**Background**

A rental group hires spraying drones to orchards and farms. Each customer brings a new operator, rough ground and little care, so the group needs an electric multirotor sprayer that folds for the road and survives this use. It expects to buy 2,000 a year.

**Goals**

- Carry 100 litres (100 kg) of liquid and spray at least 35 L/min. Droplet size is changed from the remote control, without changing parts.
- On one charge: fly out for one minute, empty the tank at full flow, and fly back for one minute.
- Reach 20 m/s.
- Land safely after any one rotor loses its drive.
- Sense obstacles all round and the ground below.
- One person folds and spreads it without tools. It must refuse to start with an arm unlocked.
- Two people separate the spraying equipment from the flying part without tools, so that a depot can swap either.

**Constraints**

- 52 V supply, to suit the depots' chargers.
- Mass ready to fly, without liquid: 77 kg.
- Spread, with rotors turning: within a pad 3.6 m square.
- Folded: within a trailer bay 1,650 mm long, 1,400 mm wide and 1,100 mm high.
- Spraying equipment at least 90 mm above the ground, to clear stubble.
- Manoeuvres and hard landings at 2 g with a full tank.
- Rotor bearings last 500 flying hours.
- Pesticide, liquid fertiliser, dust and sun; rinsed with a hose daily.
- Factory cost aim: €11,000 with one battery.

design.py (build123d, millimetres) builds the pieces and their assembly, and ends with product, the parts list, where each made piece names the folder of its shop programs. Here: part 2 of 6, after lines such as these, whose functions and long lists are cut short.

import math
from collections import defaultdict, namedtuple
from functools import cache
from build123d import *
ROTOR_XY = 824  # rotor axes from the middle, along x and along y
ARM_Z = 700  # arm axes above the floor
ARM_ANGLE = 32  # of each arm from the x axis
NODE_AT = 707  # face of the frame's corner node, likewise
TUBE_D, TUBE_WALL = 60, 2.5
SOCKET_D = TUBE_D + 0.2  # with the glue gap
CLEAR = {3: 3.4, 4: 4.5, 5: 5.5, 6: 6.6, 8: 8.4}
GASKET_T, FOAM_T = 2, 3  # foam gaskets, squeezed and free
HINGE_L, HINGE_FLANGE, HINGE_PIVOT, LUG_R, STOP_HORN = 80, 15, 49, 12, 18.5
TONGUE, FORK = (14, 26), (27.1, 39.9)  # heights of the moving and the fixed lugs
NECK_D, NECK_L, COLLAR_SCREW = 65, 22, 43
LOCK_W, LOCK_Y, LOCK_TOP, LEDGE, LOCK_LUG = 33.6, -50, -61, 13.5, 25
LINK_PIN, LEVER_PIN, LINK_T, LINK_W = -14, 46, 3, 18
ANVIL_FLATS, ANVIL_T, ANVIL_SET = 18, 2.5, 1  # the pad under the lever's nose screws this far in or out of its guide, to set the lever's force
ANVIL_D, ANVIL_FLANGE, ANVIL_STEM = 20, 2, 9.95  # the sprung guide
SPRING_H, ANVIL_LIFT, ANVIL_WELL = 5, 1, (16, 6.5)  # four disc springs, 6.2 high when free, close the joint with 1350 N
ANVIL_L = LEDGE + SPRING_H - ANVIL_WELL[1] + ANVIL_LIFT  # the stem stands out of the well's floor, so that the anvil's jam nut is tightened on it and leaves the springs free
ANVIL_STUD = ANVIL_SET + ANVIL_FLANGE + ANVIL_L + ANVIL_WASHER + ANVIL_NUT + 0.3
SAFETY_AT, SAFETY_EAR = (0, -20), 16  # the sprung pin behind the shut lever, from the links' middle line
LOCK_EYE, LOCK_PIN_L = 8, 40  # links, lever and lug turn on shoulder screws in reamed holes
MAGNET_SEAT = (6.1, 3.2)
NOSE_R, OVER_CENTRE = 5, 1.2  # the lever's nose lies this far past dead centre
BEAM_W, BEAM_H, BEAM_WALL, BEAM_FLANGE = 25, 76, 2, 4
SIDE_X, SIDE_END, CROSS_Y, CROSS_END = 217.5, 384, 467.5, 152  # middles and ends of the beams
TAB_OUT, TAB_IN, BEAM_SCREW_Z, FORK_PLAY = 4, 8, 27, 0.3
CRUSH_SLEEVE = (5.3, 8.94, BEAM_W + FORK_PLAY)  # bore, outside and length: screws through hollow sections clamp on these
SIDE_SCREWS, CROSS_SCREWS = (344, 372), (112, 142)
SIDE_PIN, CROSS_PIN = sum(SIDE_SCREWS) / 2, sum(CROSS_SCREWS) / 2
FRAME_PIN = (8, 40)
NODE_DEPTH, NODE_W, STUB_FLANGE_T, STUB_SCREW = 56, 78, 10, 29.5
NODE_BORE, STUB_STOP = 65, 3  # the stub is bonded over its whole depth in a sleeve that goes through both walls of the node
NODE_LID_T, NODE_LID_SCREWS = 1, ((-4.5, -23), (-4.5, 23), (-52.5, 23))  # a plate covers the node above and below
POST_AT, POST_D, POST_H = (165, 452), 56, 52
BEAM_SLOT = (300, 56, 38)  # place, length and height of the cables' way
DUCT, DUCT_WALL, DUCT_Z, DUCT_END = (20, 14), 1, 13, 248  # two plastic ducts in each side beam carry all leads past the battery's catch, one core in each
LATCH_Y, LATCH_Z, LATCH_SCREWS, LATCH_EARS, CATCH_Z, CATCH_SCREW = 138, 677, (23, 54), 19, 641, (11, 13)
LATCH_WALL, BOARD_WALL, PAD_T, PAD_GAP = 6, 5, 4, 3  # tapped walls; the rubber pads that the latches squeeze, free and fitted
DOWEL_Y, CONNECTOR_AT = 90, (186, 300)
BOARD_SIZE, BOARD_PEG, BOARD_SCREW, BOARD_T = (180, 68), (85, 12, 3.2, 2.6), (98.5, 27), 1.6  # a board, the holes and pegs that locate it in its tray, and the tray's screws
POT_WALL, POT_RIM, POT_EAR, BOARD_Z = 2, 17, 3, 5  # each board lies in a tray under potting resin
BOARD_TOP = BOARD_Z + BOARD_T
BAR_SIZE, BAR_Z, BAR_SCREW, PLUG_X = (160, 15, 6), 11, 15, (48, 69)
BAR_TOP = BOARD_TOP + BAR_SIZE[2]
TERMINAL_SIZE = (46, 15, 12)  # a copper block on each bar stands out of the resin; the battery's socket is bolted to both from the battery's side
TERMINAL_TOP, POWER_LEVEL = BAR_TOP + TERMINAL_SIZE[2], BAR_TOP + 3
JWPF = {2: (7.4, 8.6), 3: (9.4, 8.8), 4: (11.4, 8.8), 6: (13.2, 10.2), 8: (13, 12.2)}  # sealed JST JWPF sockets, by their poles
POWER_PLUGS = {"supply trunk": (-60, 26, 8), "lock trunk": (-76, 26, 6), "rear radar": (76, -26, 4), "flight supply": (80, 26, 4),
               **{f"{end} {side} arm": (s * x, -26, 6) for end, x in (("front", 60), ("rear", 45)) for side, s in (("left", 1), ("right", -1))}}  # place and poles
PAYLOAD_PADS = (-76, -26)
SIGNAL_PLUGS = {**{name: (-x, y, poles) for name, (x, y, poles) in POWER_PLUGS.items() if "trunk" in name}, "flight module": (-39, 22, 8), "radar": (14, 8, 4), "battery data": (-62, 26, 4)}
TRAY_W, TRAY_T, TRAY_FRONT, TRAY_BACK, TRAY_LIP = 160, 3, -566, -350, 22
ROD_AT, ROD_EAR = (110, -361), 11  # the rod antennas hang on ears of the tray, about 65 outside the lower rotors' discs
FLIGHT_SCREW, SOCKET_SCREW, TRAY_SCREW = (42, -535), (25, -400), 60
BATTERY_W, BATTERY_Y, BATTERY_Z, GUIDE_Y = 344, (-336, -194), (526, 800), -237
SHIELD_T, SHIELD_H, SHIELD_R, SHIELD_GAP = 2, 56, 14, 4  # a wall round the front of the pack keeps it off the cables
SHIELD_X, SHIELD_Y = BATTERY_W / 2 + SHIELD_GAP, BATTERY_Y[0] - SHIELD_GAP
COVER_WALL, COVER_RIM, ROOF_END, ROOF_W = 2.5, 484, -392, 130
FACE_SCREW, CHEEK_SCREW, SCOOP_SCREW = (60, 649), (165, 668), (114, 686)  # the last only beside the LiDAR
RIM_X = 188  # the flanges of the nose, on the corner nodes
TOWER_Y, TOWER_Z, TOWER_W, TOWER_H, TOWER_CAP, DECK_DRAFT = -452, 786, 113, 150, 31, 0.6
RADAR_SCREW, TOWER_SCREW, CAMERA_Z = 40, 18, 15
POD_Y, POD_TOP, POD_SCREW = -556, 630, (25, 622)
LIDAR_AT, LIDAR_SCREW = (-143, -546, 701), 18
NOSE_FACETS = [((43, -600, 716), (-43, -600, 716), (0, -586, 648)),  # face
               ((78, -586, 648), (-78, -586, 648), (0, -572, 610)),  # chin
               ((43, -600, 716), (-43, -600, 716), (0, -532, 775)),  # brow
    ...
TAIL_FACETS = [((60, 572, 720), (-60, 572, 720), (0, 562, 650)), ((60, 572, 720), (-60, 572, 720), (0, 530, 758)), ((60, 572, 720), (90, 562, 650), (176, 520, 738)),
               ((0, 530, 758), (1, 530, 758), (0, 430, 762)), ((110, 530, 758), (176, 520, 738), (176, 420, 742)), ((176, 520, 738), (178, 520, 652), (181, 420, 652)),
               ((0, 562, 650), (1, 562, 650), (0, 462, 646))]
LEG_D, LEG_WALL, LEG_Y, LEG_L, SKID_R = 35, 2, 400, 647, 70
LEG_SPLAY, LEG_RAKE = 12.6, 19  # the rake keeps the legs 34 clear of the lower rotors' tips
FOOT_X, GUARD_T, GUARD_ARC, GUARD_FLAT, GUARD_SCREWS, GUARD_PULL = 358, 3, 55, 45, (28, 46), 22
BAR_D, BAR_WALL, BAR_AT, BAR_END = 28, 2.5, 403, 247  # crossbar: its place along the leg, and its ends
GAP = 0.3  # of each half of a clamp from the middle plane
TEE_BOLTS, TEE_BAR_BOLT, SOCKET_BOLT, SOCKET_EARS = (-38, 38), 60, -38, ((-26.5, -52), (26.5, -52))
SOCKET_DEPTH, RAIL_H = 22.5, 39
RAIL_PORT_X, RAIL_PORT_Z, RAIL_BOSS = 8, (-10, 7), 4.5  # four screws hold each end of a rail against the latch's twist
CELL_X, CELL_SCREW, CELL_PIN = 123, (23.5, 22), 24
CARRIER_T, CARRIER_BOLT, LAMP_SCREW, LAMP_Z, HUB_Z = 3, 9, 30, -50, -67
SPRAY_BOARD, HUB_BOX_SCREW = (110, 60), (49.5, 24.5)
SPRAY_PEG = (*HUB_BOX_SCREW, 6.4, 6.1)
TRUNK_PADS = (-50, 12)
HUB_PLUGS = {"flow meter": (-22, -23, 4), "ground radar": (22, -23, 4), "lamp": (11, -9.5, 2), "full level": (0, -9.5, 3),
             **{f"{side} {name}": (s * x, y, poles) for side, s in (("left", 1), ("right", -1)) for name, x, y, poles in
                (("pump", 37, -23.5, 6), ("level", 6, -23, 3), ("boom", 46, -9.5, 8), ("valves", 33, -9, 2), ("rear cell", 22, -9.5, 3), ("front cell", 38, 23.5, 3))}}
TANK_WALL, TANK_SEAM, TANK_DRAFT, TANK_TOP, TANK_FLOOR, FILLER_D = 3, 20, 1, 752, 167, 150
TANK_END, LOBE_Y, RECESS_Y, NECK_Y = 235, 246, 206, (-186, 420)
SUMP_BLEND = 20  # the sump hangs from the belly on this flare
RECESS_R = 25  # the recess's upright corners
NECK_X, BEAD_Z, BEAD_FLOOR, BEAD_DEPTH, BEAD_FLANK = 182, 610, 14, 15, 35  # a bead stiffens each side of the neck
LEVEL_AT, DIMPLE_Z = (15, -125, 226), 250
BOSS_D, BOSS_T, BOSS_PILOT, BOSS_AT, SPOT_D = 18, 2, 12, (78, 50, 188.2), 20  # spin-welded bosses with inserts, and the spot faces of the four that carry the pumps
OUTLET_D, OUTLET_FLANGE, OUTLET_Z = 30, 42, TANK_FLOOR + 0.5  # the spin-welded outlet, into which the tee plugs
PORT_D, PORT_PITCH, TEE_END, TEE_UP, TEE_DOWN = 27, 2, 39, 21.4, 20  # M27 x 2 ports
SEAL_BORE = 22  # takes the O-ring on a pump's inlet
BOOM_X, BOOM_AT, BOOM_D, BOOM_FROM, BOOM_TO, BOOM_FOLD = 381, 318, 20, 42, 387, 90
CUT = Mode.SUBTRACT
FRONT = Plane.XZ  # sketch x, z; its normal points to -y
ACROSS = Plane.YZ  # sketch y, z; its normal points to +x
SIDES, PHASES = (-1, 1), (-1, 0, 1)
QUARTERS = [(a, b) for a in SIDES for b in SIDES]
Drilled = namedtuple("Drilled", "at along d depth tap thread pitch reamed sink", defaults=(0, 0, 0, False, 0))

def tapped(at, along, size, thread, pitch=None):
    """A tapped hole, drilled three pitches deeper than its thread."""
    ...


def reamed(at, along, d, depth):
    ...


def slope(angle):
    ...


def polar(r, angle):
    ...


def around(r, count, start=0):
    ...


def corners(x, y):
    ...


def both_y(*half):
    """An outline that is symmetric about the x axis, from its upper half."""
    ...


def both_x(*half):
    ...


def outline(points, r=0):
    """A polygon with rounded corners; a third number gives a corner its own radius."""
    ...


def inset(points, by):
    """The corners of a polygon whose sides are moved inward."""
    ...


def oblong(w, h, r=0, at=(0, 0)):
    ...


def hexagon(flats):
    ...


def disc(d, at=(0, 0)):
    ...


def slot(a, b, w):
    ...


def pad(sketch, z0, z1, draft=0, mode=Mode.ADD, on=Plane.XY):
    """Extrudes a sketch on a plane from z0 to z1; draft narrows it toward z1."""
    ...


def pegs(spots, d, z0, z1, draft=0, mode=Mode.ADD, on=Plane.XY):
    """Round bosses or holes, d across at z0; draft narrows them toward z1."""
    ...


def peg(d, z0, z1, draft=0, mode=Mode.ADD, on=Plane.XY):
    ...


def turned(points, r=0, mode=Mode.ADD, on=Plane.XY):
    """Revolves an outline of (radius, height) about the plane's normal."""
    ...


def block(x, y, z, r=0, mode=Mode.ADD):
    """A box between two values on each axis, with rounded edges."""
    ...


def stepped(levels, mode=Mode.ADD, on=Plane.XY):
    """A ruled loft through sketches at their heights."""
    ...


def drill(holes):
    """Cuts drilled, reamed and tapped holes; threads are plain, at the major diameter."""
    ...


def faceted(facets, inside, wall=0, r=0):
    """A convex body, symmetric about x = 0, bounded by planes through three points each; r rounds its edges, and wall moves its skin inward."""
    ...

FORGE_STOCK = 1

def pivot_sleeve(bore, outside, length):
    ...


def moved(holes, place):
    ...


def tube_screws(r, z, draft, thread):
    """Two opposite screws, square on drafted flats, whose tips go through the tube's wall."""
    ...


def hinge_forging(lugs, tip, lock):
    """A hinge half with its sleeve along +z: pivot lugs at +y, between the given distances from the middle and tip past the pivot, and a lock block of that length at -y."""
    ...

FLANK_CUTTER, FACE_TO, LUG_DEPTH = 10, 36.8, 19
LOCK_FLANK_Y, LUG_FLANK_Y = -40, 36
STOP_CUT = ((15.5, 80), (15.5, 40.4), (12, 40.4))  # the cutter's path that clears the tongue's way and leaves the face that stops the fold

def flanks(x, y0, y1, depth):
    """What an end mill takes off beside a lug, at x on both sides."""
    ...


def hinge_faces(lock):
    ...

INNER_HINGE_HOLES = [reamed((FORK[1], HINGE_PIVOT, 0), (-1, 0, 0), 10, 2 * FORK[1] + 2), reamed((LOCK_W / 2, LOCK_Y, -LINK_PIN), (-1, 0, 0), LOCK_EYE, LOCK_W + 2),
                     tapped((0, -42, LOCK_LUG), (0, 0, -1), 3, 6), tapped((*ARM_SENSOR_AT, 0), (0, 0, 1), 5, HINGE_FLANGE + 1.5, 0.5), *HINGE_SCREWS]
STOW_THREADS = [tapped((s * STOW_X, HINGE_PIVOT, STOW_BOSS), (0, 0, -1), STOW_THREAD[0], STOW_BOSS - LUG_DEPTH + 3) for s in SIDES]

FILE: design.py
def make_inner_hinge():
    with BuildPart() as half:
        add(hinge_forging(FORK, LUG_R, LOCK_LUG))
        hinge_faces(LOCK_LUG)
        flanks(FORK[0] - FLANK_CUTTER / 2, 80, LUG_FLANK_Y, LUG_DEPTH)
        flanks(FORK[1] + FLANK_CUTTER / 2, 80, LUG_FLANK_Y, LUG_DEPTH)
        for s in SIDES:
            for a, b in zip(STOP_CUT, STOP_CUT[1:]):
                pad(slot((s * a[0], a[1]), (s * b[0], b[1]), FLANK_CUTTER), -15, LUG_DEPTH, mode=CUT)
        drill(INNER_HINGE_HOLES + STOW_THREADS)
    return half.part


COLLAR_L, COLLAR_GAP, COLLAR_EAR = 20, 0.75, 8
COLLAR_HOLES = [Drilled((0, COLLAR_GAP + COLLAR_EAR, COLLAR_SCREW), (0, -1, 0), CLEAR[6], COLLAR_EAR + 1), tapped((0, COLLAR_GAP, -COLLAR_SCREW), (0, 1, 0), 6, COLLAR_EAR + 2)]


@cache
def collar_forging():
    with BuildPart() as collar:
        peg(NECK_D + 8, -COLLAR_L, COLLAR_L, on=ACROSS)
        block((-COLLAR_L, COLLAR_L), (0, COLLAR_GAP + COLLAR_EAR), (-60, 60))
        pad(oblong(COLLAR_L, 104, 6), -COLLAR_GAP, -40, 1.5, Mode.INTERSECT, FRONT)
        peg(NECK_D, -COLLAR_L, COLLAR_L, mode=CUT, on=ACROSS)
    return collar.part


def make_collar_half():
    with BuildPart() as collar:
        add(collar_forging())
        drill(COLLAR_HOLES)
    return collar.part


LEVER_NOSE = (LEDGE + SPRING_H + ANVIL_FLANGE + ANVIL_SET + ANVIL_T + NOSE_R - LEVER_PIN, OVER_CENTRE)
MAGNET_HOLE = Drilled((-70, LOCK_TOP - LOCK_Y, 0), (0, -1, 0), *MAGNET_SEAT)  # for the magnet that the lock sensor reads
LEVER_HOLE = reamed((0, 0, LOCK_W / 2), (0, 0, -1), LOCK_EYE, LOCK_W + 2)
NOSE_CUTTER, NOSE_SWEEP = 12, (105, 210)


@cache
def lock_lever_forging():
    rest = LOCK_TOP - LOCK_Y  # the grip rests on the lock blocks
    shape = [(9, 9, 8), (-24.2, 7.2, 6), (-24.2, -4.6, 5.5), (-15, -5.6, 1.5), (-15, rest, 1.5), (-75, rest, 5), (-105, 6, 8), (-125, 4, 2), (-125, -2, 2), (-108, -1, 8), (-79, rest - 7, 10), (-8, rest - 7, 12), (9, -6, 8)]
    with BuildPart() as lever:
        for side in SIDES:
            pad(outline(shape), 0, side * LOCK_W / 2, 3)
    return lever.part


def make_lock_lever():
    with BuildPart() as lever:
        add(lock_lever_forging())
        with BuildSketch():
            with BuildLine(mode=Mode.PRIVATE):
                path = CenterArc(LEVER_NOSE, NOSE_R + NOSE_CUTTER / 2, NOSE_SWEEP[0], NOSE_SWEEP[1] - NOSE_SWEEP[0])
            SlotArc(path, NOSE_CUTTER)
        extrude(amount=LOCK_W, both=True, mode=CUT)
        drill([LEVER_HOLE, MAGNET_HOLE])
    return lever.part


LINK_HOLES = [tapped((*SAFETY_AT, LINK_T), (0, 0, -1), 8, LINK_T + 2, 0.75), *[reamed((x, 0, LINK_T), (0, 0, -1), LOCK_EYE, LINK_T + 2) for x in (LINK_PIN, LEVER_PIN)]]


@cache
def lock_link_blank():
    ends = [(LINK_PIN, 0), (LEVER_PIN, 0)]
    with BuildPart() as link:
        with BuildSketch():
            add([slot(*ends, LINK_W), slot((SAFETY_AT[0], 0), SAFETY_AT, SAFETY_EAR)])
            fillet([v for v in vertices() if abs(v.Y + LINK_W / 2) < 1e-6 and abs(v.X - SAFETY_AT[0]) < SAFETY_EAR / 2 + 1], 4)
        extrude(amount=LINK_T)
        pegs(ends, LOCK_EYE - 1, 0, LINK_T, mode=CUT)
    return link.part


def make_lock_link():
    with BuildPart() as link:
        add(lock_link_blank())
        drill(LINK_HOLES)
    return link.part


ANVIL_HOLE = tapped((0, 0, ANVIL_L), (0, 0, -1), 6, ANVIL_L + ANVIL_FLANGE + 2)
ANVIL_RELIEF = (4.7, 1.5)


def make_anvil_guide():
    with BuildPart() as guide:
        r = ANVIL_STEM / 2
        turned([(0, -ANVIL_FLANGE), (ANVIL_D / 2, -ANVIL_FLANGE), (ANVIL_D / 2, 0), (r, 0), (r, ANVIL_L - 0.4), (r - 0.4, ANVIL_L), (0, ANVIL_L)])
        drill([ANVIL_HOLE])
    return guide.part


def make_lock_anvil():
    neck, wide = ANVIL_RELIEF[0] / 2, ANVIL_RELIEF[1]
    with BuildPart() as anvil:
        pad(hexagon(ANVIL_FLATS), -ANVIL_T, 0)
        turned([(0, 0), (neck, 0), (neck, wide), (3, wide), (3, ANVIL_STUD - 0.4), (2.6, ANVIL_STUD), (0, ANVIL_STUD)])  # M6
    return anvil.part


# ================================================================ centre frame
ARM = Pos(ROTOR_XY, -ROTOR_XY) * Rot(0, 0, -ARM_ANGLE)  # the front right arm, from the frame's middle
NODE = ARM * Pos(-NODE_AT, 0)
SIDE_IN, SIDE_OUT, CROSS_IN, CROSS_OUT = SIDE_X - BEAM_W / 2, SIDE_X + BEAM_W / 2, CROSS_Y - BEAM_W / 2, CROSS_Y + BEAM_W / 2
BEAM_TOP, BEAM_BOTTOM = ARM_Z + BEAM_H / 2, ARM_Z - BEAM_H / 2
BEAM_SCREW_ZS = (-BEAM_SCREW_Z, BEAM_SCREW_Z)
NODE_FLANGE_HOLES = [tapped((0, y, z), (-1, 0, 0), 5, 11) for y, z in corners(STUB_SCREW, STUB_SCREW)]
NODE_LID_HOLES = [tapped((x, y, s * BEAM_H / 2), (0, 0, -s), 4, 8.5) for x, y in NODE_LID_SCREWS for s in SIDES]
NODE_HOLES = moved([*[Drilled((SIDE_OUT + TAB_OUT, -y, z), (-1, 0, 0), CLEAR[5], TAB_OUT + 1) for y in SIDE_SCREWS for z in BEAM_SCREW_ZS],
                    *[tapped((SIDE_IN - TAB_IN, -y, z), (1, 0, 0), 5, TAB_IN + 2) for y in SIDE_SCREWS for z in BEAM_SCREW_ZS],
                    *[Drilled((x, -CROSS_OUT - TAB_OUT, z), (0, 1, 0), CLEAR[5], TAB_OUT + 1) for x in CROSS_SCREWS for z in BEAM_SCREW_ZS],
                    *[tapped((x, TAB_IN - CROSS_IN, z), (0, -1, 0), 5, TAB_IN + 2) for x in CROSS_SCREWS for z in BEAM_SCREW_ZS],
                    *[Drilled((x, y, z), way, FRAME_PIN[0], FRAME_PIN[1] - 2) for z in BEAM_SCREW_ZS
                      for x, y, way in ((SIDE_OUT + TAB_OUT, -SIDE_PIN, (-1, 0, 0)), (CROSS_PIN, -CROSS_OUT - TAB_OUT, (0, 1, 0)))],
                    *[tapped((x, -COVER_RIM, s * (ARM_Z - z)), (0, 1, 0), 4, TAB_OUT + 2) for x, z in (CHEEK_SCREW, SCOOP_SCREW) for s in SIDES],
                    *[tapped((POST_AT[0], -POST_AT[1], s * BEAM_H / 2), (0, 0, -s), 5, 10) for s in SIDES]], NODE.inverse())


def span(x, y, r=0):
    return oblong(abs(x[1] - x[0]), abs(y[1] - y[0]), r, (sum(x) / 2, sum(y) / 2))


def node_section():
    back = NODE.inverse()
    with BuildSketch() as section:
        add(span((-NODE_DEPTH, 0), (-NODE_W / 2, NODE_W / 2), 2))
        for x, y in (((SIDE_OUT + FORK_PLAY, SIDE_OUT + TAB_OUT), (-412, -335)), ((SIDE_IN - TAB_IN, SIDE_IN), (-394, -335)), ((SIDE_IN - 2, SIDE_OUT + 2), (-SIDE_END - 3, -SIDE_END)),
                     ((105, 202), (-CROSS_OUT - TAB_OUT, -CROSS_OUT - FORK_PLAY)), ((105, 162), (-CROSS_IN, TAB_IN - CROSS_IN)), ((CROSS_END, CROSS_END + 3), (-CROSS_OUT - 2, 2 - CROSS_IN))):
            add(back * span(x, y, 0.8))  # a fork and an end stop for each beam
        add(span((7 - NODE_DEPTH, -9), (4 - NODE_W / 2, NODE_W / 2 - 4), 2), mode=CUT)
        add(back * disc(12, (POST_AT[0], -POST_AT[1])))
        cheek = -CROSS_OUT - TAB_OUT
        add(back * outline([(200.6, cheek), (202.6, cheek, 0.8), (205.7, cheek + 5), (200.6, cheek + 5)]))  # the outer cheek runs into the box at full width
        fillet(section.vertices().sort_by_distance((back * Pos(200, -CROSS_OUT - FORK_PLAY)).position)[0], 3)
    return section.sketch


def make_corner_node():
    with BuildPart() as node:
        pad(node_section(), -BEAM_H / 2, BEAM_H / 2)
        turned([(0, 0), (NODE_BORE / 2 + 0.6, 0), (NODE_BORE / 2, -0.6), (NODE_BORE / 2, -NODE_DEPTH - 1), (0, -NODE_DEPTH - 1)], mode=CUT, on=ACROSS)
        drill(NODE_FLANGE_HOLES + NODE_HOLES + NODE_LID_HOLES)
    return node.part


def make_node_lid():
    post, w = (NODE.inverse() * Pos(POST_AT[0], -POST_AT[1])).position, NODE_W / 2 - 0.5
    x, y = post.X + POST_D / 2 + 1, post.Y + POST_D / 2 + 1
    with BuildPart() as lid:
        pad(outline([(-0.3, -w), (-0.3, w), (-NODE_DEPTH - 1, w), (-NODE_DEPTH - 1, y), (x, y, POST_D / 2), (x, -w)], 2), 0, NODE_LID_T)
        pegs(NODE_LID_SCREWS, CLEAR[4], 0, NODE_LID_T, mode=CUT)
    return lid.part


STUB_SEAT, STUB_WELL, STUB_DRAFT, STUB_SLEEVE, STUB_THROAT = 4.5, 10, 3, NODE_BORE - 0.06, TUBE_D - 2 * TUBE_WALL
STUB_TUBE_SCREWS = tube_screws(NODE_W / 2 - (STUB_FLANGE_T / 2 + FORGE_STOCK) * slope(STUB_DRAFT), STUB_FLANGE_T / 2, STUB_DRAFT, 11)
STUB_FLANGE_HOLES = [Drilled((x, y, STUB_FLANGE_T), (0, 0, -1), CLEAR[5], STUB_FLANGE_T + 0.5) for x, y in corners(STUB_SCREW, STUB_SCREW)]


@cache
def stub_flange_forging():
    with BuildPart() as flange:
        pad(oblong(NODE_W, BEAM_H, 7), -FORGE_STOCK, STUB_FLANGE_T, STUB_DRAFT)
        peg(NODE_BORE + 5.5, -FORGE_STOCK, -NODE_DEPTH, 2)
        peg(SOCKET_D - 4, STUB_FLANGE_T, -26, 5, CUT)
        peg(STUB_THROAT - 3, -NODE_DEPTH, -32, 5, CUT)
    return flange.part


def make_stub_flange():
    with BuildPart() as flange:
        add(stub_flange_forging())
        r, throat, stop = SOCKET_D / 2, STUB_THROAT / 2, STUB_STOP - NODE_DEPTH
        turned([(STUB_SLEEVE / 2, 0), (55, 0), (55, -NODE_DEPTH), (STUB_SLEEVE / 2, -NODE_DEPTH)], mode=CUT)
        turned([(0, -NODE_DEPTH), (throat + 1, -NODE_DEPTH), (throat, 1 - NODE_DEPTH), (throat, stop), (r, stop), (r, STUB_FLANGE_T - 0.6), (r + 0.6, STUB_FLANGE_T), (0, STUB_FLANGE_T)], mode=CUT)
        drill(STUB_FLANGE_HOLES + STUB_TUBE_SCREWS)
        pegs(corners(STUB_SCREW, STUB_SCREW), STUB_WELL, STUB_FLANGE_T, STUB_SEAT, mode=CUT)
    return flange.part


def beam_section(*bands):
    """A box section; bands thicken its walls where they are tapped."""
    with BuildSketch() as section:
        RectangleRounded(BEAM_W, BEAM_H, 1.5)
        RectangleRounded(BEAM_W - 2 * BEAM_WALL, BEAM_H - 2 * BEAM_FLANGE, 1.5, mode=CUT)
        for y, z in bands:
            add(span(y, z, 1))
    return section.sketch


def side_beam_section():
    wall, low = (0.5 - BEAM_W / 2, LATCH_WALL - BEAM_W / 2), LATCH_Z + LATCH_SCREWS[0] - ARM_Z
    return beam_section((wall, (low - 4.5, low + 4.5)), (wall, (21, 36)), ((-5, 5), (-36, LATCH_WALL - BEAM_H / 2)))


def cross_beam_section():
    return beam_section(*[((a * (BEAM_W / 2 - 0.5), a * (BEAM_W / 2 - BOARD_WALL)), (b * 21, b * 36)) for a, b in QUARTERS])


def make_crush_sleeve():
    return pivot_sleeve(*CRUSH_SLEEVE)


def through_beam(screws, pin):
    return [Drilled((x, -BEAM_W / 2, z), (0, 1, 0), d, BEAM_W + 1) for at, d in zip((*screws, pin), (9, 9, FRAME_PIN[0])) for x, z in corners(at, BEAM_SCREW_Z)]


SIDE_BEAM_HOLES = [*through_beam(SIDE_SCREWS, SIDE_PIN),
                   *[Drilled((y, -BEAM_W / 2, z), (0, 1, 0), *size) for y, z in corners(GUIDE_Y, BEAM_SCREW_Z) for size in ((9, BEAM_W - BEAM_WALL - 3), (CLEAR[5], BEAM_W + 1))],  # a guide's sleeves bear on the inner wall
                   *[Drilled((s * GUIDE_Y, -BEAM_W / 2, 0), (0, 1, 0), 10.5, BEAM_W + 1) for s in SIDES],
                   *[tapped((s * LATCH_Y + k * LATCH_EARS, -BEAM_W / 2, LATCH_Z + z - ARM_Z), (0, 1, 0), 5, LATCH_WALL + 2) for s, k in QUARTERS for z in LATCH_SCREWS],
                   *[tapped((s * CONNECTOR_AT[1], 0, -BEAM_H / 2), (0, 0, 1), 5, LATCH_WALL + 2) for s in SIDES],
                   *[Drilled((s * DOWEL_Y, 0, -BEAM_H / 2), (0, 0, 1), 9, LATCH_WALL + 1) for s in SIDES]]


def make_side_beam():
    with BuildPart() as beam:
        pad(side_beam_section(), -SIDE_END, SIDE_END, on=ACROSS)
        for s in SIDES:
            pad(oblong(*BEAM_SLOT[1:], 8, (s * BEAM_SLOT[0], 0)), 0, -BEAM_W, mode=CUT, on=FRONT)
        drill(SIDE_BEAM_HOLES)
    return beam.part


def make_cable_duct():
    with BuildPart() as duct:
        pad(oblong(*DUCT, 2 * DUCT_WALL), -DUCT_END, DUCT_END, on=ACROSS)
        pad(oblong(*[size - 2 * DUCT_WALL for size in DUCT], DUCT_WALL), -DUCT_END, DUCT_END, mode=CUT, on=ACROSS)
    return duct.part


BRACKET_SCREW = (22, -471)
CROSS_BEAM_HOLES = [*through_beam(CROSS_SCREWS, CROSS_PIN),
                    *[tapped((x, s * BEAM_W / 2, z), (0, -s, 0), 4, BOARD_WALL + 2) for x, z in corners(*BOARD_SCREW) for s in SIDES],
                    *[tapped((s * TRAY_SCREW, 0, -BEAM_H / 2), (0, 0, 1), 4, 6) for s in SIDES],
                    *[tapped((s * BRACKET_SCREW[0], BRACKET_SCREW[1] + CROSS_Y, BEAM_H / 2), (0, 0, -1), 4, 6) for s in SIDES]]


def make_cross_beam():
    with BuildPart() as beam:
        pad(cross_beam_section(), -CROSS_END, CROSS_END, on=ACROSS)
        drill(CROSS_BEAM_HOLES)
    return beam.part


GUIDE_DEPTH, GUIDE_BACK, GUIDE_W, RAIL_W = 31, 16, 40, 16
SHIELD_END = GUIDE_Y - GUIDE_W / 2 - 1
GUIDE_HOLES = [tapped((0, 0, z), (-1, 0, 0), 5, GUIDE_BACK + 2) for z in BEAM_SCREW_ZS] + [tapped((0, 0, 0), (-1, 0, 0), 10, GUIDE_BACK + 2, 1)]


def guide_section():
    with BuildSketch() as section:
        add(outline(both_y((0, GUIDE_W / 2), (-GUIDE_DEPTH, GUIDE_W / 2), (-GUIDE_DEPTH, RAIL_W / 2 + 0.3), (-GUIDE_BACK, RAIL_W / 2 + 0.3)), 1))
        groove = SHIELD_X - SIDE_IN
        for s in SIDES:
            add(span((-GUIDE_DEPTH, groove + SHIELD_T + 2), (s * (GUIDE_W / 2 - 3), s * (GUIDE_W / 2 + 7)), 0.6))
            add(span((groove - 0.2, groove + SHIELD_T + 0.2), (s * GUIDE_W / 2, s * GUIDE_W), 0.5), mode=CUT)  # takes an end of the cable shield
            add([span((-13, -3), (s * 8, s * 17), 1.5), span((3 - GUIDE_DEPTH, -GUIDE_BACK), (s * 11.5, s * 17), 1.5)], mode=CUT)
    return section.sketch


def make_battery_guide():
    with BuildPart() as guide:
        pad(guide_section(), -BEAM_H / 2, BEAM_H / 2)
        drill(GUIDE_HOLES)
    return guide.part


def make_cable_shield():
    with BuildPart() as shield:
        for by, mode in ((SHIELD_T, Mode.ADD), (0, CUT)):
            pad(outline(both_x((SHIELD_X + by, SHIELD_END - SHIELD_Y), (SHIELD_X + by, -by, SHIELD_R + by))), SOCKET_H - SHIELD_H, SOCKET_H, mode=mode)
        pegs(SHIELD_SCREWS, CLEAR[3], 0, SHIELD_T, mode=CUT, on=FRONT)
    return shield.part


TRAY_SLOT, TRAY_WINDOW, CLINCH_D = -507, (40, 12, 5), 5.4
TRAY_SPOTS = [(s * x, y) for x, y in (FLIGHT_SCREW, SOCKET_SCREW, (TRAY_SCREW, -CROSS_Y)) for s in SIDES]
TRAY_HOLES = [Drilled((s * FACE_SCREW[0], TRAY_FRONT + CROSS_Y, FACE_SCREW[1] - BEAM_BOTTOM), (0, 1, 0), CLINCH_D, 3) for s in SIDES]


def tray_slot():
    return oblong(*TRAY_WINDOW, (0, TRAY_SLOT + CROSS_Y))


def tray_plan(front):
    """The outline from above, with the holes that are cut flat."""
    back, ear, wide = TRAY_BACK + CROSS_Y, ROD_AT[1] - ROD_EAR + CROSS_Y, ROD_AT[0] + ROD_EAR
    with BuildSketch() as plan:
        add(outline(both_x((TRAY_W / 2, front), (TRAY_W / 2, ear, 5), (wide, ear, 5), (wide, back, 5))))
        add([tray_slot(), *[disc(CLEAR[4], (x, y + CROSS_Y)) for x, y in TRAY_SPOTS], *[disc(CLINCH_D, (s * ROD_AT[0], ROD_AT[1] + CROSS_Y)) for s in SIDES]], mode=CUT)
    return plan.face()


def make_avionics_tray():
    front, back = TRAY_FRONT + CROSS_Y, TRAY_BACK + CROSS_Y
    with BuildPart() as tray:
        pad(outline([(back, 0), (front, 0, 2 * TRAY_T), (front, -TRAY_LIP), (front + TRAY_T, -TRAY_LIP), (front + TRAY_T, -TRAY_T, TRAY_T), (back, -TRAY_T)]), -TRAY_W, TRAY_W, on=ACROSS)
        pad(tray_plan(front - 1), 1, -TRAY_LIP - 1, mode=Mode.INTERSECT)
        drill(TRAY_HOLES)
    return tray.part


DECK = Pos(0, TOWER_Y, TOWER_Z) * Rot(DECK_DRAFT, 0, 0)
BRACKET, BRACKET_L, BRACKET_T = Pos(0, TOWER_Y, BEAM_TOP), 96, 4
BRACKET_HOLES = [*[Drilled((s * BRACKET_SCREW[0], BRACKET_SCREW[1] - TOWER_Y, BRACKET_T), (0, 0, -1), CLEAR[4], BRACKET_T + 1) for s in SIDES],
                 *moved([tapped((s * RADAR_SCREW, 0, -COVER_WALL), (0, 0, -1), 4, 8) for s in SIDES], BRACKET.inverse() * DECK)]


def radar_bracket_section():
    top, lean = TOWER_Z - COVER_WALL - BEAM_TOP, 9 * slope(DECK_DRAFT)
    return outline([(-28, 0), (BRACKET_T - 9, 0), (BRACKET_T - 9, top - 5.5), (9, top - 5.5), (9, top + lean), (-9, top - lean), (-9, BRACKET_T), (-28, BRACKET_T)], 0.8)


def make_radar_bracket():
    with BuildPart() as bracket:
        pad(radar_bracket_section(), -BRACKET_L / 2, BRACKET_L / 2, on=ACROSS)
        drill(BRACKET_HOLES)
    return bracket.part


def make_bus_bar():
    with BuildPart() as bar:
        pad(oblong(*BAR_SIZE[:2]), 0, BAR_SIZE[2])
    return bar.part


TERMINAL_HOLES = [tapped((s * BAR_SCREW, 0, TERMINAL_SIZE[2]), (0, 0, -1), 6, TERMINAL_SIZE[2] + 2) for s in SIDES]


def make_terminal_block():
    with BuildPart() as terminal:
        pad(oblong(*TERMINAL_SIZE[:2]), 0, TERMINAL_SIZE[2])
        drill(TERMINAL_HOLES)
    return terminal.part


def make_socket_gasket():
    with BuildPart() as gasket:
        pad(oblong(*SOCKET_NECK), 0, FOAM_T)
        for s in SIDES:
            pad(oblong(TERMINAL_SIZE[0] + 1, TERMINAL_SIZE[1] + 0.6, 1, (0, s * BAR_Z)), 0, FOAM_T, mode=CUT)
    return gasket.part


def make_board(size=BOARD_SIZE, holes=BOARD_PEG, wires=None):
    with BuildPart() as board:
        pad(oblong(*size), 0, BOARD_T)
        pegs(corners(*holes[:2]), holes[2], 0, BOARD_T, mode=CUT)
        if wires:
            pegs([(wires[0], wires[1] + s * 3.6) for s in SIDES], 2.85, 0, BOARD_T, mode=CUT)
    return board.part


def make_power_board():
    return make_board(wires=PAYLOAD_PADS)


def make_signal_board():
    return make_board()


def make_spray_board():
    return make_board(SPRAY_BOARD, SPRAY_PEG, TRUNK_PADS)


def tray_room(size, holes):
    """The room in a potting tray, round the four pegs that carry its board."""
    spots, (d, pin) = corners(*holes[:2]), holes[2:]
    with BuildPart() as room:
        pad(oblong(size[0] + 1.4, size[1] + 1.4, 1.2), POT_WALL, POT_RIM, -1)
        pegs(spots, d + 2, POT_WALL, BOARD_Z, 1, CUT)
        pegs(spots, pin, BOARD_Z, BOARD_TOP + d / 2, 1, CUT)
    return room.part


def make_board_tray():
    with BuildPart() as tray:
        w, h, ear = BOARD_SIZE[0] / 2 + 3, BOARD_SIZE[1] / 2 + 3, BOARD_SCREW[0] + 5.5
        pad(oblong(2 * ear, 2 * h, 3), 0, POT_RIM, 1)
        for s in SIDES:
            pad(span((s * w, s * (ear + 5)), (-h - 5, h + 5)), POT_EAR, POT_RIM, -1, CUT)
        add(tray_room(BOARD_SIZE, BOARD_PEG), mode=CUT)
        pegs(corners(*BOARD_SCREW), CLEAR[4] + 0.1, POT_EAR, 0, 1, CUT)
    return tray.part


def potting(size, holes, plugs, level):
    """The resin under and over a board; only its sealed sockets stand out."""
    add(tray_room(size, holes))
    block((-100, 100), (-50, 50), (level, POT_RIM), mode=CUT)
    pad(oblong(*size), BOARD_Z, BOARD_TOP, mode=CUT)
    for x, y, poles in plugs.values():
        pad(oblong(*JWPF[poles], at=(x, y)), BOARD_TOP, level, mode=CUT)

def make_power_potting():
    with BuildPart() as resin:
        potting(BOARD_SIZE, BOARD_PEG, POWER_PLUGS, POWER_LEVEL)
        for s in SIDES:
            pad(oblong(*BAR_SIZE[:2], at=(0, s * BAR_Z)), BOARD_TOP, BAR_TOP, mode=CUT)
            for x in PLUG_X:
                pad(oblong(*PLUG_SIZE, (s * x, 0)), BAR_TOP, POT_RIM, mode=CUT)
            pad(oblong(*TERMINAL_SIZE[:2], at=(0, s * BAR_Z)), BAR_TOP, POT_RIM, mode=CUT)
        pegs([PAYLOAD_PADS], 10, BOARD_TOP, POT_RIM, mode=CUT)
    return resin.part


def make_signal_potting():
    with BuildPart() as resin:
        potting(BOARD_SIZE, BOARD_PEG, SIGNAL_PLUGS, BOARD_TOP + 4)
    return resin.part


def make_hub_potting():
    with BuildPart() as resin:
        potting(SPRAY_BOARD, SPRAY_PEG, HUB_PLUGS, BOARD_TOP + 6)
        pegs([TRUNK_PADS], 10, BOARD_TOP, POT_RIM, mode=CUT)
    return resin.part


# ================================================================ covers: each stands on its rim, and z is the way it leaves its mould
NOSE = Plane((0, -COVER_RIM, ARM_Z), x_dir=(1, 0, 0), z_dir=(0, -1, 0)).location
TAIL = Plane((0, COVER_RIM, ARM_Z), x_dir=(-1, 0, 0), z_dir=(0, 1, 0)).location
CHEEK_SPOTS = [(s * CHEEK_SCREW[0], CHEEK_SCREW[1] - ARM_Z) for s in SIDES]
FACE_SPOTS = [(s * FACE_SCREW[0], FACE_SCREW[1] - ARM_Z) for s in SIDES]
SCOOP_SPOTS = [(-SCOOP_SCREW[0], SCOOP_SCREW[1] - ARM_Z)]
ROOF_Z, TRAY_Z, POD_Z, LIDAR_Z = (-y - COVER_RIM for y in (ROOF_END, TRAY_FRONT, POD_Y, LIDAR_AT[1]))
RADAR_LEAD, CAMERA_LEADS, DECK_HOLE_D = (-10, -40), (16, -41), 18  # the leads' plugs pass through the deck
DECK_HOLES = moved([*[Drilled((s * RADAR_SCREW, 0, 0), (0, 0, -1), 5, 4) for s in SIDES], *[Drilled((*spot, 0), (0, 0, -1), DECK_HOLE_D, 4) for spot in (RADAR_LEAD, CAMERA_LEADS)]], NOSE.inverse() * DECK)


@cache
def nose_body(wall):
    """The nose's outside, or with a wall the room in it."""
    with BuildPart() as body:
        add(NOSE.inverse() * faceted(NOSE_FACETS, (0, -500, ARM_Z), wall, 4))
        pad(oblong(36 - 2 * wall, 56 - 2 * wall, 5 - wall, (LIDAR_AT[0], LIDAR_AT[2] - ARM_Z)), 25, LIDAR_Z - wall, 1.5)  # the LiDAR's seat
        block((-250, 250), (-150, 150), (ROOF_Z, 150), mode=Mode.INTERSECT)
        pad(span((-41 - wall, 41 + wall), (-130, POD_TOP + 2 + wall - ARM_Z), 3 + wall), POD_Z - wall, 130, -1.5, CUT)  # the camera's recess
        if wall:
            pegs(CHEEK_SPOTS, 13, 0, 60, -1, CUT)
            pegs(SCOOP_SPOTS, 13, 0, 90, -1, CUT)
            pegs(FACE_SPOTS, 13, TRAY_Z, 120, -1, CUT)
    return body.part


def nose_notches():
    """Behind the rim only the roof runs on, between the antenna posts."""
    with BuildPart() as notches:
        pad(outline(both_x((260, -160), (260, 160), (ROOF_W, 160), (ROOF_W, 45))), 0, ROOF_Z, -3)
    return notches.part


def screw_wells(spots, z):
    pegs(spots, 8.6, z + COVER_WALL, z + 90, -1, CUT)
    pegs(spots, CLEAR[4] + 0.4, z + COVER_WALL, z, 1, CUT)


@cache
def nose_moulding():
    with BuildPart() as nose:
        add(nose_body(0))
        pad(oblong(2 * RIM_X, BEAM_H - 2, 3), 0, COVER_WALL, 2)
        add(nose_body(COVER_WALL), mode=CUT)
        add(nose_notches(), mode=CUT)
        screw_wells(CHEEK_SPOTS + SCOOP_SPOTS, 0)
        screw_wells(FACE_SPOTS, TRAY_Z)
        for (x, y), z, (dx, dy) in (((0, POD_SCREW[1] - ARM_Z), POD_Z, (POD_SCREW[0], 0)), ((LIDAR_AT[0], LIDAR_AT[2] - ARM_Z), LIDAR_Z, (0, LIDAR_SCREW))):
            pegs([(x + s * dx, y + s * dy) for s in SIDES], CLEAR[4] + 0.1, z, z - COVER_WALL, 1, CUT)
            pegs([(x, y)], 9, z, z - COVER_WALL, 1, CUT)
    return nose.part


def make_nose_cover():
    with BuildPart() as nose:
        add(nose_moulding())
        drill(DECK_HOLES)
    return nose.part


def make_tail_cover():
    with BuildPart() as tail:
        add(TAIL.inverse() * faceted(TAIL_FACETS, (0, 500, ARM_Z), 0, 4))
        block((-250, 250), (-150, 150), (0, 150), mode=Mode.INTERSECT)
        add(TAIL.inverse() * faceted(TAIL_FACETS, (0, 500, ARM_Z), COVER_WALL, 4) - pegs(CHEEK_SPOTS, 13, 0, 60, -1, Mode.PRIVATE), mode=CUT)
        screw_wells(CHEEK_SPOTS, 0)
    return tail.part


TOWER_DRAFT, TOWER_R = 1.4, 42
TOWER_TOP_W = TOWER_W - 2 * TOWER_H * slope(TOWER_DRAFT)
TOWER_TOP_R = TOWER_R - TOWER_H * slope(TOWER_DRAFT)
CAMERA_R = (TOWER_TOP_W / 2 - TOWER_TOP_R) * math.sqrt(2) + TOWER_TOP_R - (CAMERA_Z - 7) * slope(TOWER_DRAFT)
CAMERA_HOLES = [tapped((*polar(CAMERA_R, a), CAMERA_Z), (*polar(-1, a), 0), 10, 5, 0.75) for a in range(45, 360, 90)]


def make_radar_tower():
    with BuildPart() as tower:
        pad(oblong(TOWER_W, TOWER_W, TOWER_R), 0, TOWER_H, TOWER_DRAFT)
        stepped([(0, oblong(TOWER_W + 5, TOWER_W + 5, TOWER_R + 2.5)), (1.5, oblong(TOWER_W + 4.8, TOWER_W + 4.8, TOWER_R + 2.4)), (4, oblong(TOWER_W - 1, TOWER_W - 1, TOWER_R - 0.5))])  # foot
        add(pad(oblong(TOWER_W + 1.2, TOWER_W + 1.2, TOWER_R + 0.6), 0, 40, TOWER_DRAFT, Mode.PRIVATE) & pad(outline(both_x((38, 0), (36, 36, 6))), 0, 70, 0, Mode.PRIVATE, FRONT))  # panel
        pad(oblong(TOWER_W - 2 * COVER_WALL, TOWER_W - 2 * COVER_WALL, TOWER_R - COVER_WALL), 0, TOWER_H, TOWER_DRAFT, CUT)
    return tower.part


def tower_cap_moulding():
    def level(z, by):
        return z, oblong(TOWER_TOP_W - 2 * by, TOWER_TOP_W - 2 * by, TOWER_TOP_R - by)

    lean = 24 * slope(TOWER_DRAFT)
    with BuildPart() as cap:
        stepped([level(0, 0), level(24, lean), level(29, 3.5), level(TOWER_CAP, 9)])
        stepped([level(0, COVER_WALL), level(23.3, COVER_WALL + lean), level(27, 5.2), level(TOWER_CAP - COVER_WALL, 9.4)], CUT)
        pegs([(s * TOWER_SCREW, 0) for s in SIDES], CLEAR[4] + 0.1, TOWER_CAP, TOWER_CAP - COVER_WALL, 1, CUT)
    return cap.part


def make_tower_cap():
    with BuildPart() as cap:
        add(tower_cap_moulding())
        drill(CAMERA_HOLES)
    return cap.part


def make_antenna_post():
    r = POST_D / 2
    with BuildPart() as post:
        turned([(r - 2, 0), (r, 0), (r - 1.2, POST_H, 3), (2.9, POST_H), (2.8, POST_H - 2), (r - 3.2, POST_H - 2, 1)])
        pegs([(0, 14)], 7, POST_H, POST_H - 2, 1, CUT)
    return post.part


# ================================================================ landing gear
SKID_Z = LEG_D / 2 + GUARD_T


def raked(end):
    """The plane of the front (-1) or rear (1) legs, which leans toward the middle."""
    return Pos(0, end * LEG_Y, SKID_Z) * Rot(end * LEG_RAKE, 0, 0)


def leg_point(along):
    """A point on the axis of the right leg, in its plane."""
    up, inward = polar(along, LEG_SPLAY)
    return FOOT_X - inward, 0, up


BAR_X, BAR_Y, BAR_HEIGHT = (raked(1) * Pos(leg_point(BAR_AT))).position
LEG_TOP = (raked(1) * Pos(leg_point(LEG_L))).position
SKID = Plane((FOOT_X, 0, SKID_Z), x_dir=(0, 1, 0), z_dir=(LEG_TOP.Z - SKID_Z, 0, FOOT_X - LEG_TOP.X)).location
SKID_END = (SKID.inverse() * Pos(LEG_TOP)).position
SKID_BEND = math.degrees(math.atan2(SKID_END.Y, SKID_END.X - LEG_Y))
SKID_FLAT = LEG_Y - SKID_R * slope(SKID_BEND / 2)
BRACKET_BOLTS = (-24, 16)


def skid_holes(side):
    """The right (1) or left (-1) skid's holes; the boom's bolt goes through its rear leg."""
    holes = []
    for end in SIDES:
        places = [*[BAR_AT + v for v in TEE_BOLTS], LEG_L + SOCKET_BOLT, *[BOOM_AT + BRACKET_BOLTS[1]] * (end == side)]
        holes += moved([Drilled(Vector(leg_point(at)) + (0, end * LEG_D / 2, 0), (0, -end, 0), CLEAR[5], LEG_D + 1) for at in places], SKID.inverse() * raked(end))
        for down, out in (polar(1, a) for a in GUARD_SCREWS):
            holes.append(Drilled((end * (SKID_FLAT + out * (SKID_R + LEG_D / 2)), SKID_R - down * (SKID_R + LEG_D / 2), 0), (-end * out, down, 0), 3.3, 4))
    return holes


def make_skid(side=1):
    with BuildPart() as skid:
        with BuildLine() as path:
            FilletPolyline((-SKID_END.X, SKID_END.Y), (-LEG_Y, 0), (LEG_Y, 0), (SKID_END.X, SKID_END.Y), radius=SKID_R)
        with BuildSketch(Plane((-SKID_END.X, SKID_END.Y, 0), x_dir=(0, 0, 1), z_dir=(SKID_END.X - LEG_Y, -SKID_END.Y, 0))):
            Circle(LEG_D / 2)
            Circle(LEG_D / 2 - LEG_WALL, mode=CUT)
        sweep(path=path.wire())
        drill(skid_holes(side))
    return skid.part


def make_left_skid():
    return make_skid(-1)


GUARD_R = SKID_R + LEG_D / 2 + GUARD_T
GUARD_HOLES = [Drilled((x, 0, -z), (-x / GUARD_R, 0, z / GUARD_R), CLEAR[4], GUARD_T + 1) for z, x in (polar(GUARD_R, a - GUARD_PULL) for a in GUARD_SCREWS)]


def make_foot_guard():
    """Built round the middle of the skid's bend."""
    with BuildPart() as guard:
        with BuildLine(FRONT) as path:
            bend = CenterArc((0, 0), SKID_R, -90 - GUARD_PULL, GUARD_ARC)
            Line(bend @ 0 - (bend % 0) * GUARD_FLAT, bend @ 0)
        with BuildSketch(Plane(Rot(0, GUARD_PULL, 0) * Pos(-GUARD_FLAT, 0, -SKID_R) * ACROSS.location)):
            Circle(LEG_D / 2 + GUARD_T)
            Circle(LEG_D / 2, mode=CUT)
        sweep(path=Wire(path.line.edges()))
        drill(GUARD_HOLES)
        pad(Rot(0, 0, -GUARD_PULL) * slot((-60, 0), (0, 0), 2 * SKID_R + 2), -30, 30, mode=CUT, on=FRONT)
    return guard.part


CROSSBAR_HOLES = [h for x, lean in ((BAR_X - TEE_BAR_BOLT, LEG_RAKE), (CARRIER_BOLT, 0))
                  for h in moved([Drilled((s * x, -BAR_D / 2, 0), (0, 1, 0), CLEAR[5], BAR_D + 1) for s in SIDES], Rot(lean, 0, 0))]
CROSSBAR_HOLES += [Drilled((s * CARRIER_BOLT, -BAR_D / 2, 0), (0, 1, 0), 9, 5) for s in SIDES]  # for the crush sleeves


def make_crossbar():
    with BuildPart() as bar:
        peg(BAR_D, -BAR_END, BAR_END, on=ACROSS)
        peg(BAR_D - 2 * BAR_WALL, -BAR_END, BAR_END, mode=CUT, on=ACROSS)
        drill(CROSSBAR_HOLES)
    return bar.part


RAIL_END, RAIL_Z = LEG_TOP.Y - SOCKET_DEPTH, BEAM_BOTTOM - PAD_GAP - RAIL_H / 2
RAIL_PORTS = [(s * RAIL_PORT_X, z) for s in SIDES for z in RAIL_PORT_Z]
RAIL_HOLES = [*[tapped((s * RAIL_END, *port), (-s, 0, 0), 5, 15) for s in SIDES for port in RAIL_PORTS],
              *[reamed((s * DOWEL_Y, 0, RAIL_H / 2), (0, 0, -1), 7.97, 10) for s in SIDES],
              *[tapped((s * LATCH_Y + k * CATCH_SCREW[0], -BEAM_W / 2, CATCH_Z - CATCH_SCREW[1] - RAIL_Z), (0, 1, 0), 5, LATCH_WALL + 2) for s, k in QUARTERS]]


def rail_section():
    gap, side, (low, high) = RAIL_PORT_X - RAIL_BOSS, BEAM_W / 2 - 2, RAIL_PORT_Z
    room = [(gap, 3 - RAIL_H / 2), (gap, low + RAIL_BOSS, 2), (side, low + RAIL_BOSS), (side, high - RAIL_BOSS), (gap, high - RAIL_BOSS, RAIL_BOSS), (gap, RAIL_H / 2 - 10)]
    with BuildSketch() as section:
        RectangleRounded(BEAM_W, RAIL_H, 1.5)
        add(outline(both_x(*room), 1), mode=CUT)  # between four bosses; a lower one also takes the catch plates' screws
        for s in SIDES:
            add(span((s * 6, s * side), (high + RAIL_BOSS, RAIL_H / 2 - 3), 1), mode=CUT)  # beside the dowels
    return section.sketch


def make_top_rail():
    with BuildPart() as rail:
        pad(rail_section(), -RAIL_END, RAIL_END, on=ACROSS)
        drill(RAIL_HOLES)
    return rail.part


# Halves of clamps lie on the plane through their tubes: x outward, y up.
def on_leg(along, across=0):
    return tuple(Vector(across, along).rotate(Axis.Z, LEG_SPLAY))[:2]


def lying(a, b, d, mode=Mode.ADD):
    """A cylinder in the plane z = 0."""
    return peg(d, 0, math.dist(a, b), mode=mode, on=Plane((*a, 0), x_dir=(0, 0, -1), z_dir=Vector(b) - Vector(a)))


def clamp_half(shape, tubes, wall, flange, bolts, ears=(), draft=3):
    """Half sleeves on a flange; bolts are (place, height of the boss) and go through a tube, ears go through the flange."""
    block((-200, 200), (-200, 200), (0, flange))
    for a, b, d in tubes:
        lying(a, b, d + 2 * wall)
    for spot, high in bolts:
        pegs([spot], 13, 8, high, draft)
    pad(shape, GAP, 25, draft, Mode.INTERSECT)
    for a, b, d in tubes:
        lying(a, b, d, CUT)
    for spot, high in [*bolts, *[(spot, flange) for spot in ears]]:
        pegs([spot], CLEAR[5] + 0.3, high, high - 6, 2, CUT)


def other_half(half):
    with BuildPart() as other:
        add(half.mirror(Plane.YZ))
    return other.part


LEG_BOSS, BAR_BOSS, CLAMP_FLANGE = 21.5, 18, 4


@cache
def make_tee_front():
    shape = [on_leg(-48, 22), on_leg(48, 22), on_leg(48, -22), on_leg(34, -23), (-52, 18.5), (-74, 18.5), (-74, -18.5), (-48, -18.5), on_leg(-34, -23), on_leg(-48, -22)]
    with BuildPart() as tee:
        clamp_half(outline(shape, 1.5), [(on_leg(-60), on_leg(60), LEG_D), ((-80, 0), (0, 0), BAR_D)], 3.3, CLAMP_FLANGE, [*[(on_leg(v), LEG_BOSS) for v in TEE_BOLTS], ((-TEE_BAR_BOLT, 0), BAR_BOSS)])
    return tee.part


def make_tee_back():
    return other_half(make_tee_front())


SOCKET_PORTS = [(SIDE_X + x - LEG_TOP.X, RAIL_Z + z - LEG_TOP.Z) for x, z in RAIL_PORTS]
SOCKET_WALL, SOCKET_FLANGE, RAIL_SEAT = 3.5, 5, Rot(-LEG_RAKE, 0, 0)
LEG_CAP_HOLES = [Drilled((*on_leg(v, u), z), (0, 0, -1), CLEAR[5], 6) for u, v, z in ((0, SOCKET_BOLT, LEG_BOSS), *[(*ear, SOCKET_FLANGE) for ear in SOCKET_EARS])]
LEG_SOCKET_HOLES = [*moved([Drilled((*spot, SOCKET_DEPTH), (0, 0, -1), CLEAR[5], SOCKET_WALL + 0.5) for spot in SOCKET_PORTS], RAIL_SEAT), *LEG_CAP_HOLES]


def socket_head(wall):
    """The head, bevelled for the rail's end, or with a wall the room in it."""
    top, deep = [(-28, 42), (20, 42)], SOCKET_DEPTH - wall
    sketch = outline(inset([*top, on_leg(0, 25), on_leg(0, -22)], wall - 0.5), 2.5) if wall else outline([*top, on_leg(-20, 26), on_leg(-20, -24)], 5)
    with BuildPart() as head:
        pad(sketch, GAP, deep, 3)
        split(bisect_by=Plane(RAIL_SEAT).offset(deep), keep=Keep.BOTTOM)
    return head.part


@cache
def leg_socket_forging():
    shape = [on_leg(*p) for p in ((-12, 22.5), (-40, 22.5), (-46, 32.5), (-60, 32.5), (-60, -32.5), (-46, -32.5), (-40, -22.5), (-12, -22.5))]
    with BuildPart() as socket:
        clamp_half(outline(shape, 3), [(on_leg(-70), on_leg(0), LEG_D)], SOCKET_WALL, SOCKET_FLANGE, [])
        pegs([on_leg(SOCKET_BOLT)], 12.5, LEG_D / 2 + 1, LEG_BOSS, 6)
        add(socket_head(0))
        add(socket_head(SOCKET_WALL), mode=CUT)
        lying(on_leg(-30), on_leg(-1), LEG_D, CUT)
        turned([(0, -1), (LEG_D / 2, -1), (LEG_D / 2, 0), (0, 1)], mode=CUT, on=Plane((0, 0, 0), x_dir=(0, 0, -1), z_dir=(*on_leg(1), 0)))  # the leg's end stops here
    return socket.part


@cache
def make_leg_socket_front():
    with BuildPart() as socket:
        add(leg_socket_forging())
        drill(LEG_SOCKET_HOLES)
    return socket.part


def make_leg_socket_back():
    return other_half(make_leg_socket_front())


@cache
def make_leg_cap_front():
    """The outer half of a leg socket: the same forging without the rail's holes."""
    with BuildPart() as cap:
        add(leg_socket_forging())
        drill(LEG_CAP_HOLES)
    return cap.part


def make_leg_cap_back():
    return other_half(make_leg_cap_front())


CELL_CLAMP_HOLES = [Drilled((x, y, CLAMP_FLANGE), (0, 0, -1), CLEAR[5], 5) for x, y in corners(*CELL_SCREW)]


@cache
def cell_clamp_forging():
    with BuildPart() as clamp:
        for x in (-17, 0, 17):
            stepped([(3, oblong(3.4, 56, at=(x, 0))), (18.5, oblong(2, 22, at=(x, 0)))])  # ribs
        clamp_half(oblong(60, 58, 3), [((-40, 0), (40, 0), BAR_D)], 3, CLAMP_FLANGE, [])
        for spot in corners(8.5, CELL_SCREW[1]):
            pad(oblong(11, 6, 2, spot), CLAMP_FLANGE, GAP, 5, CUT)  # windows
    return clamp.part


def make_cell_clamp():
    with BuildPart() as clamp:
        add(cell_clamp_forging())
        drill(CELL_CLAMP_HOLES)
    return clamp.part


@cache
def carrier_blank():
    with BuildPart() as plate:
        pad(outline(both_x((14, 14), (37, -15), (37, -32), (58, -34), (58, -100)), 3), 0, CARRIER_T)
        pegs([(s * CARRIER_BOLT, 0) for s in SIDES], CLEAR[5], 0, CARRIER_T, mode=CUT)
        pegs([(x, HUB_Z + y) for x, y in corners(*HUB_BOX_SCREW)], CLEAR[3], 0, CARRIER_T, mode=CUT)
        for s in SIDES:
            pad(slot((s * 8, -22), (s * 27, -22), 5), 0, CARRIER_T, mode=CUT)
    return plate.part


LAMP_HOLES = [Drilled((s * LAMP_SCREW, LAMP_Z, 0), (0, 0, 1), CLEAR[4], CARRIER_T + 1, sink=8.96) for s in SIDES]


def make_carrier_plate():
    with BuildPart() as plate:
        add(carrier_blank())
        drill(LAMP_HOLES)
    return plate.part


def make_hub_box():
    """A potting tray with its back on the carrier plate."""
    with BuildPart() as box:
        pad(oblong(SPRAY_BOARD[0] + 6, SPRAY_BOARD[1] + 6, 3.5), 0, POT_RIM, 1)
        add(tray_room(SPRAY_BOARD, SPRAY_PEG), mode=CUT)
        pegs(corners(*HUB_BOX_SCREW), 2.4, 0, 7.6, 0.6, CUT)
    return box.part


# ================================================================ tank and pumps
def tank_block(section, front, back, wall, r, extra=()):
    """A convex part of the tank from the right half of its outline at the seam; it narrows toward both ends."""
    lean, facets = 100 * slope(TANK_DRAFT), [((0, y, 0), (1, y, 0), (0, y, 1)) for y in (front, back)]
    whole = both_x(*section)
    for k in range(-1, len(section)):
        (ax, az), (bx, bz), (cx, cz) = whole[k], whole[k + 1], inset(whole, lean)[k]
        facets += [((ax, TANK_SEAM, az), (bx, TANK_SEAM, bz), (cx, TANK_SEAM + s * 100, cz)) for s in SIDES]
    return faceted([*facets, *extra], (0, (front + back) / 2, (section[0][1] + section[-1][1]) / 2), wall, r)


def tank_neck(wall):
    """The neck, with a bead along each side that runs out at both ends and so leaves the mould."""
    flank = [(NECK_X - BEAD_DEPTH, BEAD_FLOOR / 2), (NECK_X + BEAD_DEPTH, BEAD_FLOOR / 2 + 2 * BEAD_DEPTH * slope(BEAD_FLANK))]
    bead = inset(both_y(*flank), -wall)
    with BuildPart() as neck:
        add(tank_block([(186, 440), (NECK_X, TANK_TOP - 10)], *NECK_Y, wall, 20, [((186, 288, 0), (54, NECK_Y[1], 0), (54, NECK_Y[1], 1))]))
        for s in SIDES:
            stepped([(-y, outline([(s * (x - abs(y - TANK_SEAM) * slope(TANK_DRAFT)), BEAD_Z + z) for x, z in bead], 6 + wall))
                     for y in (-TANK_END, TANK_SEAM, NECK_Y[1])], CUT, FRONT)
            fillet(neck.edges(Select.NEW), 8 - wall)
    return neck.part


def tank_recess(wall, draft=8):
    """The room for the hub's plugs between the front lobes."""
    mouth = TANK_END + 35
    plan = both_x((62, -mouth), (62 - (mouth - RECESS_Y) * slope(draft), -RECESS_Y))
    with BuildPart() as recess:
        pad(outline(inset(plan, -wall), RECESS_R + wall), TANK_FLOOR, TANK_TOP)
        split(bisect_by=Plane(Pos(0, -mouth, 474) * Rot(-draft, 0, 0)).offset(wall), keep=Keep.BOTTOM)
        fillet(recess.faces().sort_by(Axis.Z)[-1].edges(), 9 + wall)
    return recess.part


def tank_body(wall):
    """The tank's outside, or with a wall the room in it."""
    bevels = [((200, s * TANK_END, 362), (250, s * (TANK_END - 50), 362), (188, s * TANK_END, 462)) for s in SIDES]
    bevels += [((0, s * TANK_END, 490), (1, s * TANK_END, 490), (0, s * (TANK_END - 30), 520)) for s in SIDES]
    with BuildPart() as body:
        bulges = [tank_neck(wall),
                  tank_block([(214, 470), (204, 530), (176, 600)], -160, 181, wall, 12),  # shoulders
                  tank_block([(42, TANK_FLOOR), (66, 236), (45, 272)], LEVEL_AT[1], 115, wall, 9),
                  turned([(0, 690), (108 - wall, 690), (102 - wall, TANK_TOP - wall, 6 - wall), (0, TANK_TOP - wall)], mode=Mode.PRIVATE, on=Plane((0, TANK_SEAM, 0)))]  # the filler's seat
        hollows = [tank_recess(wall)]
        for s, way in QUARTERS:
            end = Plane((s * CELL_X, 0, BAR_HEIGHT), x_dir=(-way, 0, 0), z_dir=(0, way, 0))
            lobe = pad(span((wall - 58, 58 - wall), (wall - 66, (51 if way < 0 else 40) - wall), 22 - wall), TANK_END - 15, LOBE_Y - wall, 8, Mode.PRIVATE, end).solid()
            bulges.append(lobe.fillet(7 - wall, lobe.edges().group_by(Axis((0, 0, 0), (0, way, 0)))[-1]))
            pocket = [(0, LOBE_Y - 33 - wall), (CELL_PIN / 2 - 0.2 + wall, LOBE_Y - 33 - wall, 3 + wall), (CELL_PIN / 2 + 0.6 + wall, LOBE_Y + 7), (0, LOBE_Y + 7)]
            hollows.append(turned(pocket, mode=Mode.PRIVATE, on=end))  # for a load cell's pin
        add(tank_block([(116, 280), (214, 303), (250, 362), (228, 486), (208, 521)], -TANK_END, TANK_END, wall, 14, bevels))
        add(tank_block([(106, 187), (129, 317)], -105, 190, wall, 14))  # sump
        fillet(body.edges(Select.NEW), SUMP_BLEND + wall)
        for features, mode, blend in ((bulges, Mode.ADD, 2 + wall), (hollows, CUT, 5 - wall)):
            for feature in features:
                add(feature, mode=mode)
                fillet(body.edges(Select.NEW), blend)
        grow = 2 * wall * slope(15)
        stepped([(-LEVEL_AT[1] - wall - deep, oblong(46 + w + grow, w + grow, (w + grow) / 2 - 1, (0, DIMPLE_Z))) for deep, w in ((-1, 19.5), (3, 5.6))], CUT, FRONT)  # a dimple over the level sensors
    return body.part


FILLER_SCREWS = around(89, 6, 30)
TANK_HOLES = [*[Drilled((x, TANK_SEAM + y, TANK_TOP), (0, 0, -1), CLEAR[4], 5) for x, y in FILLER_SCREWS], *[Drilled((s * LEVEL_AT[0], *LEVEL_AT[1:]), (0, 1, 0), BOSS_PILOT, 6) for s in SIDES]]
BOSS_HOLES = [Drilled((x, TANK_SEAM + y, BOSS_AT[2]), (0, 0, 1), BOSS_PILOT, 5) for x, y in corners(*BOSS_AT[:2])]


def make_tank():
    with BuildPart() as tank:
        add(tank_body(0))
        add(tank_body(TANK_WALL), mode=CUT)
        pegs([(0, TANK_SEAM)], FILLER_D, TANK_TOP - 8, TANK_TOP + 1, mode=CUT)
        pegs([(0, TANK_SEAM)], OUTLET_D, TANK_FLOOR - 1, TANK_FLOOR + 8, mode=CUT)
        pegs([(0, TANK_SEAM)], OUTLET_FLANGE + 2, TANK_FLOOR - 1, OUTLET_Z, mode=CUT)
        pegs([h.at[:2] for h in BOSS_HOLES], SPOT_D, BOSS_AT[2] - 3, BOSS_AT[2], mode=CUT)
        drill(TANK_HOLES + BOSS_HOLES)
    return tank.part


PORT_CORE = PORT_D - PORT_PITCH
TEE_HOLES = [*[Drilled((s * TEE_END, 0, 0), (-s, 0, 0), PORT_CORE, 14, PORT_D, 12, PORT_PITCH) for s in SIDES],
             *[reamed((s * (TEE_END - 15), 0, 0), (-s, 0, 0), SEAL_BORE, 8.5) for s in SIDES],
             Drilled((0, 0, -TEE_DOWN), (0, 0, 1), PORT_CORE, TEE_DOWN + TEE_UP + 1, PORT_D, 9, PORT_PITCH)]
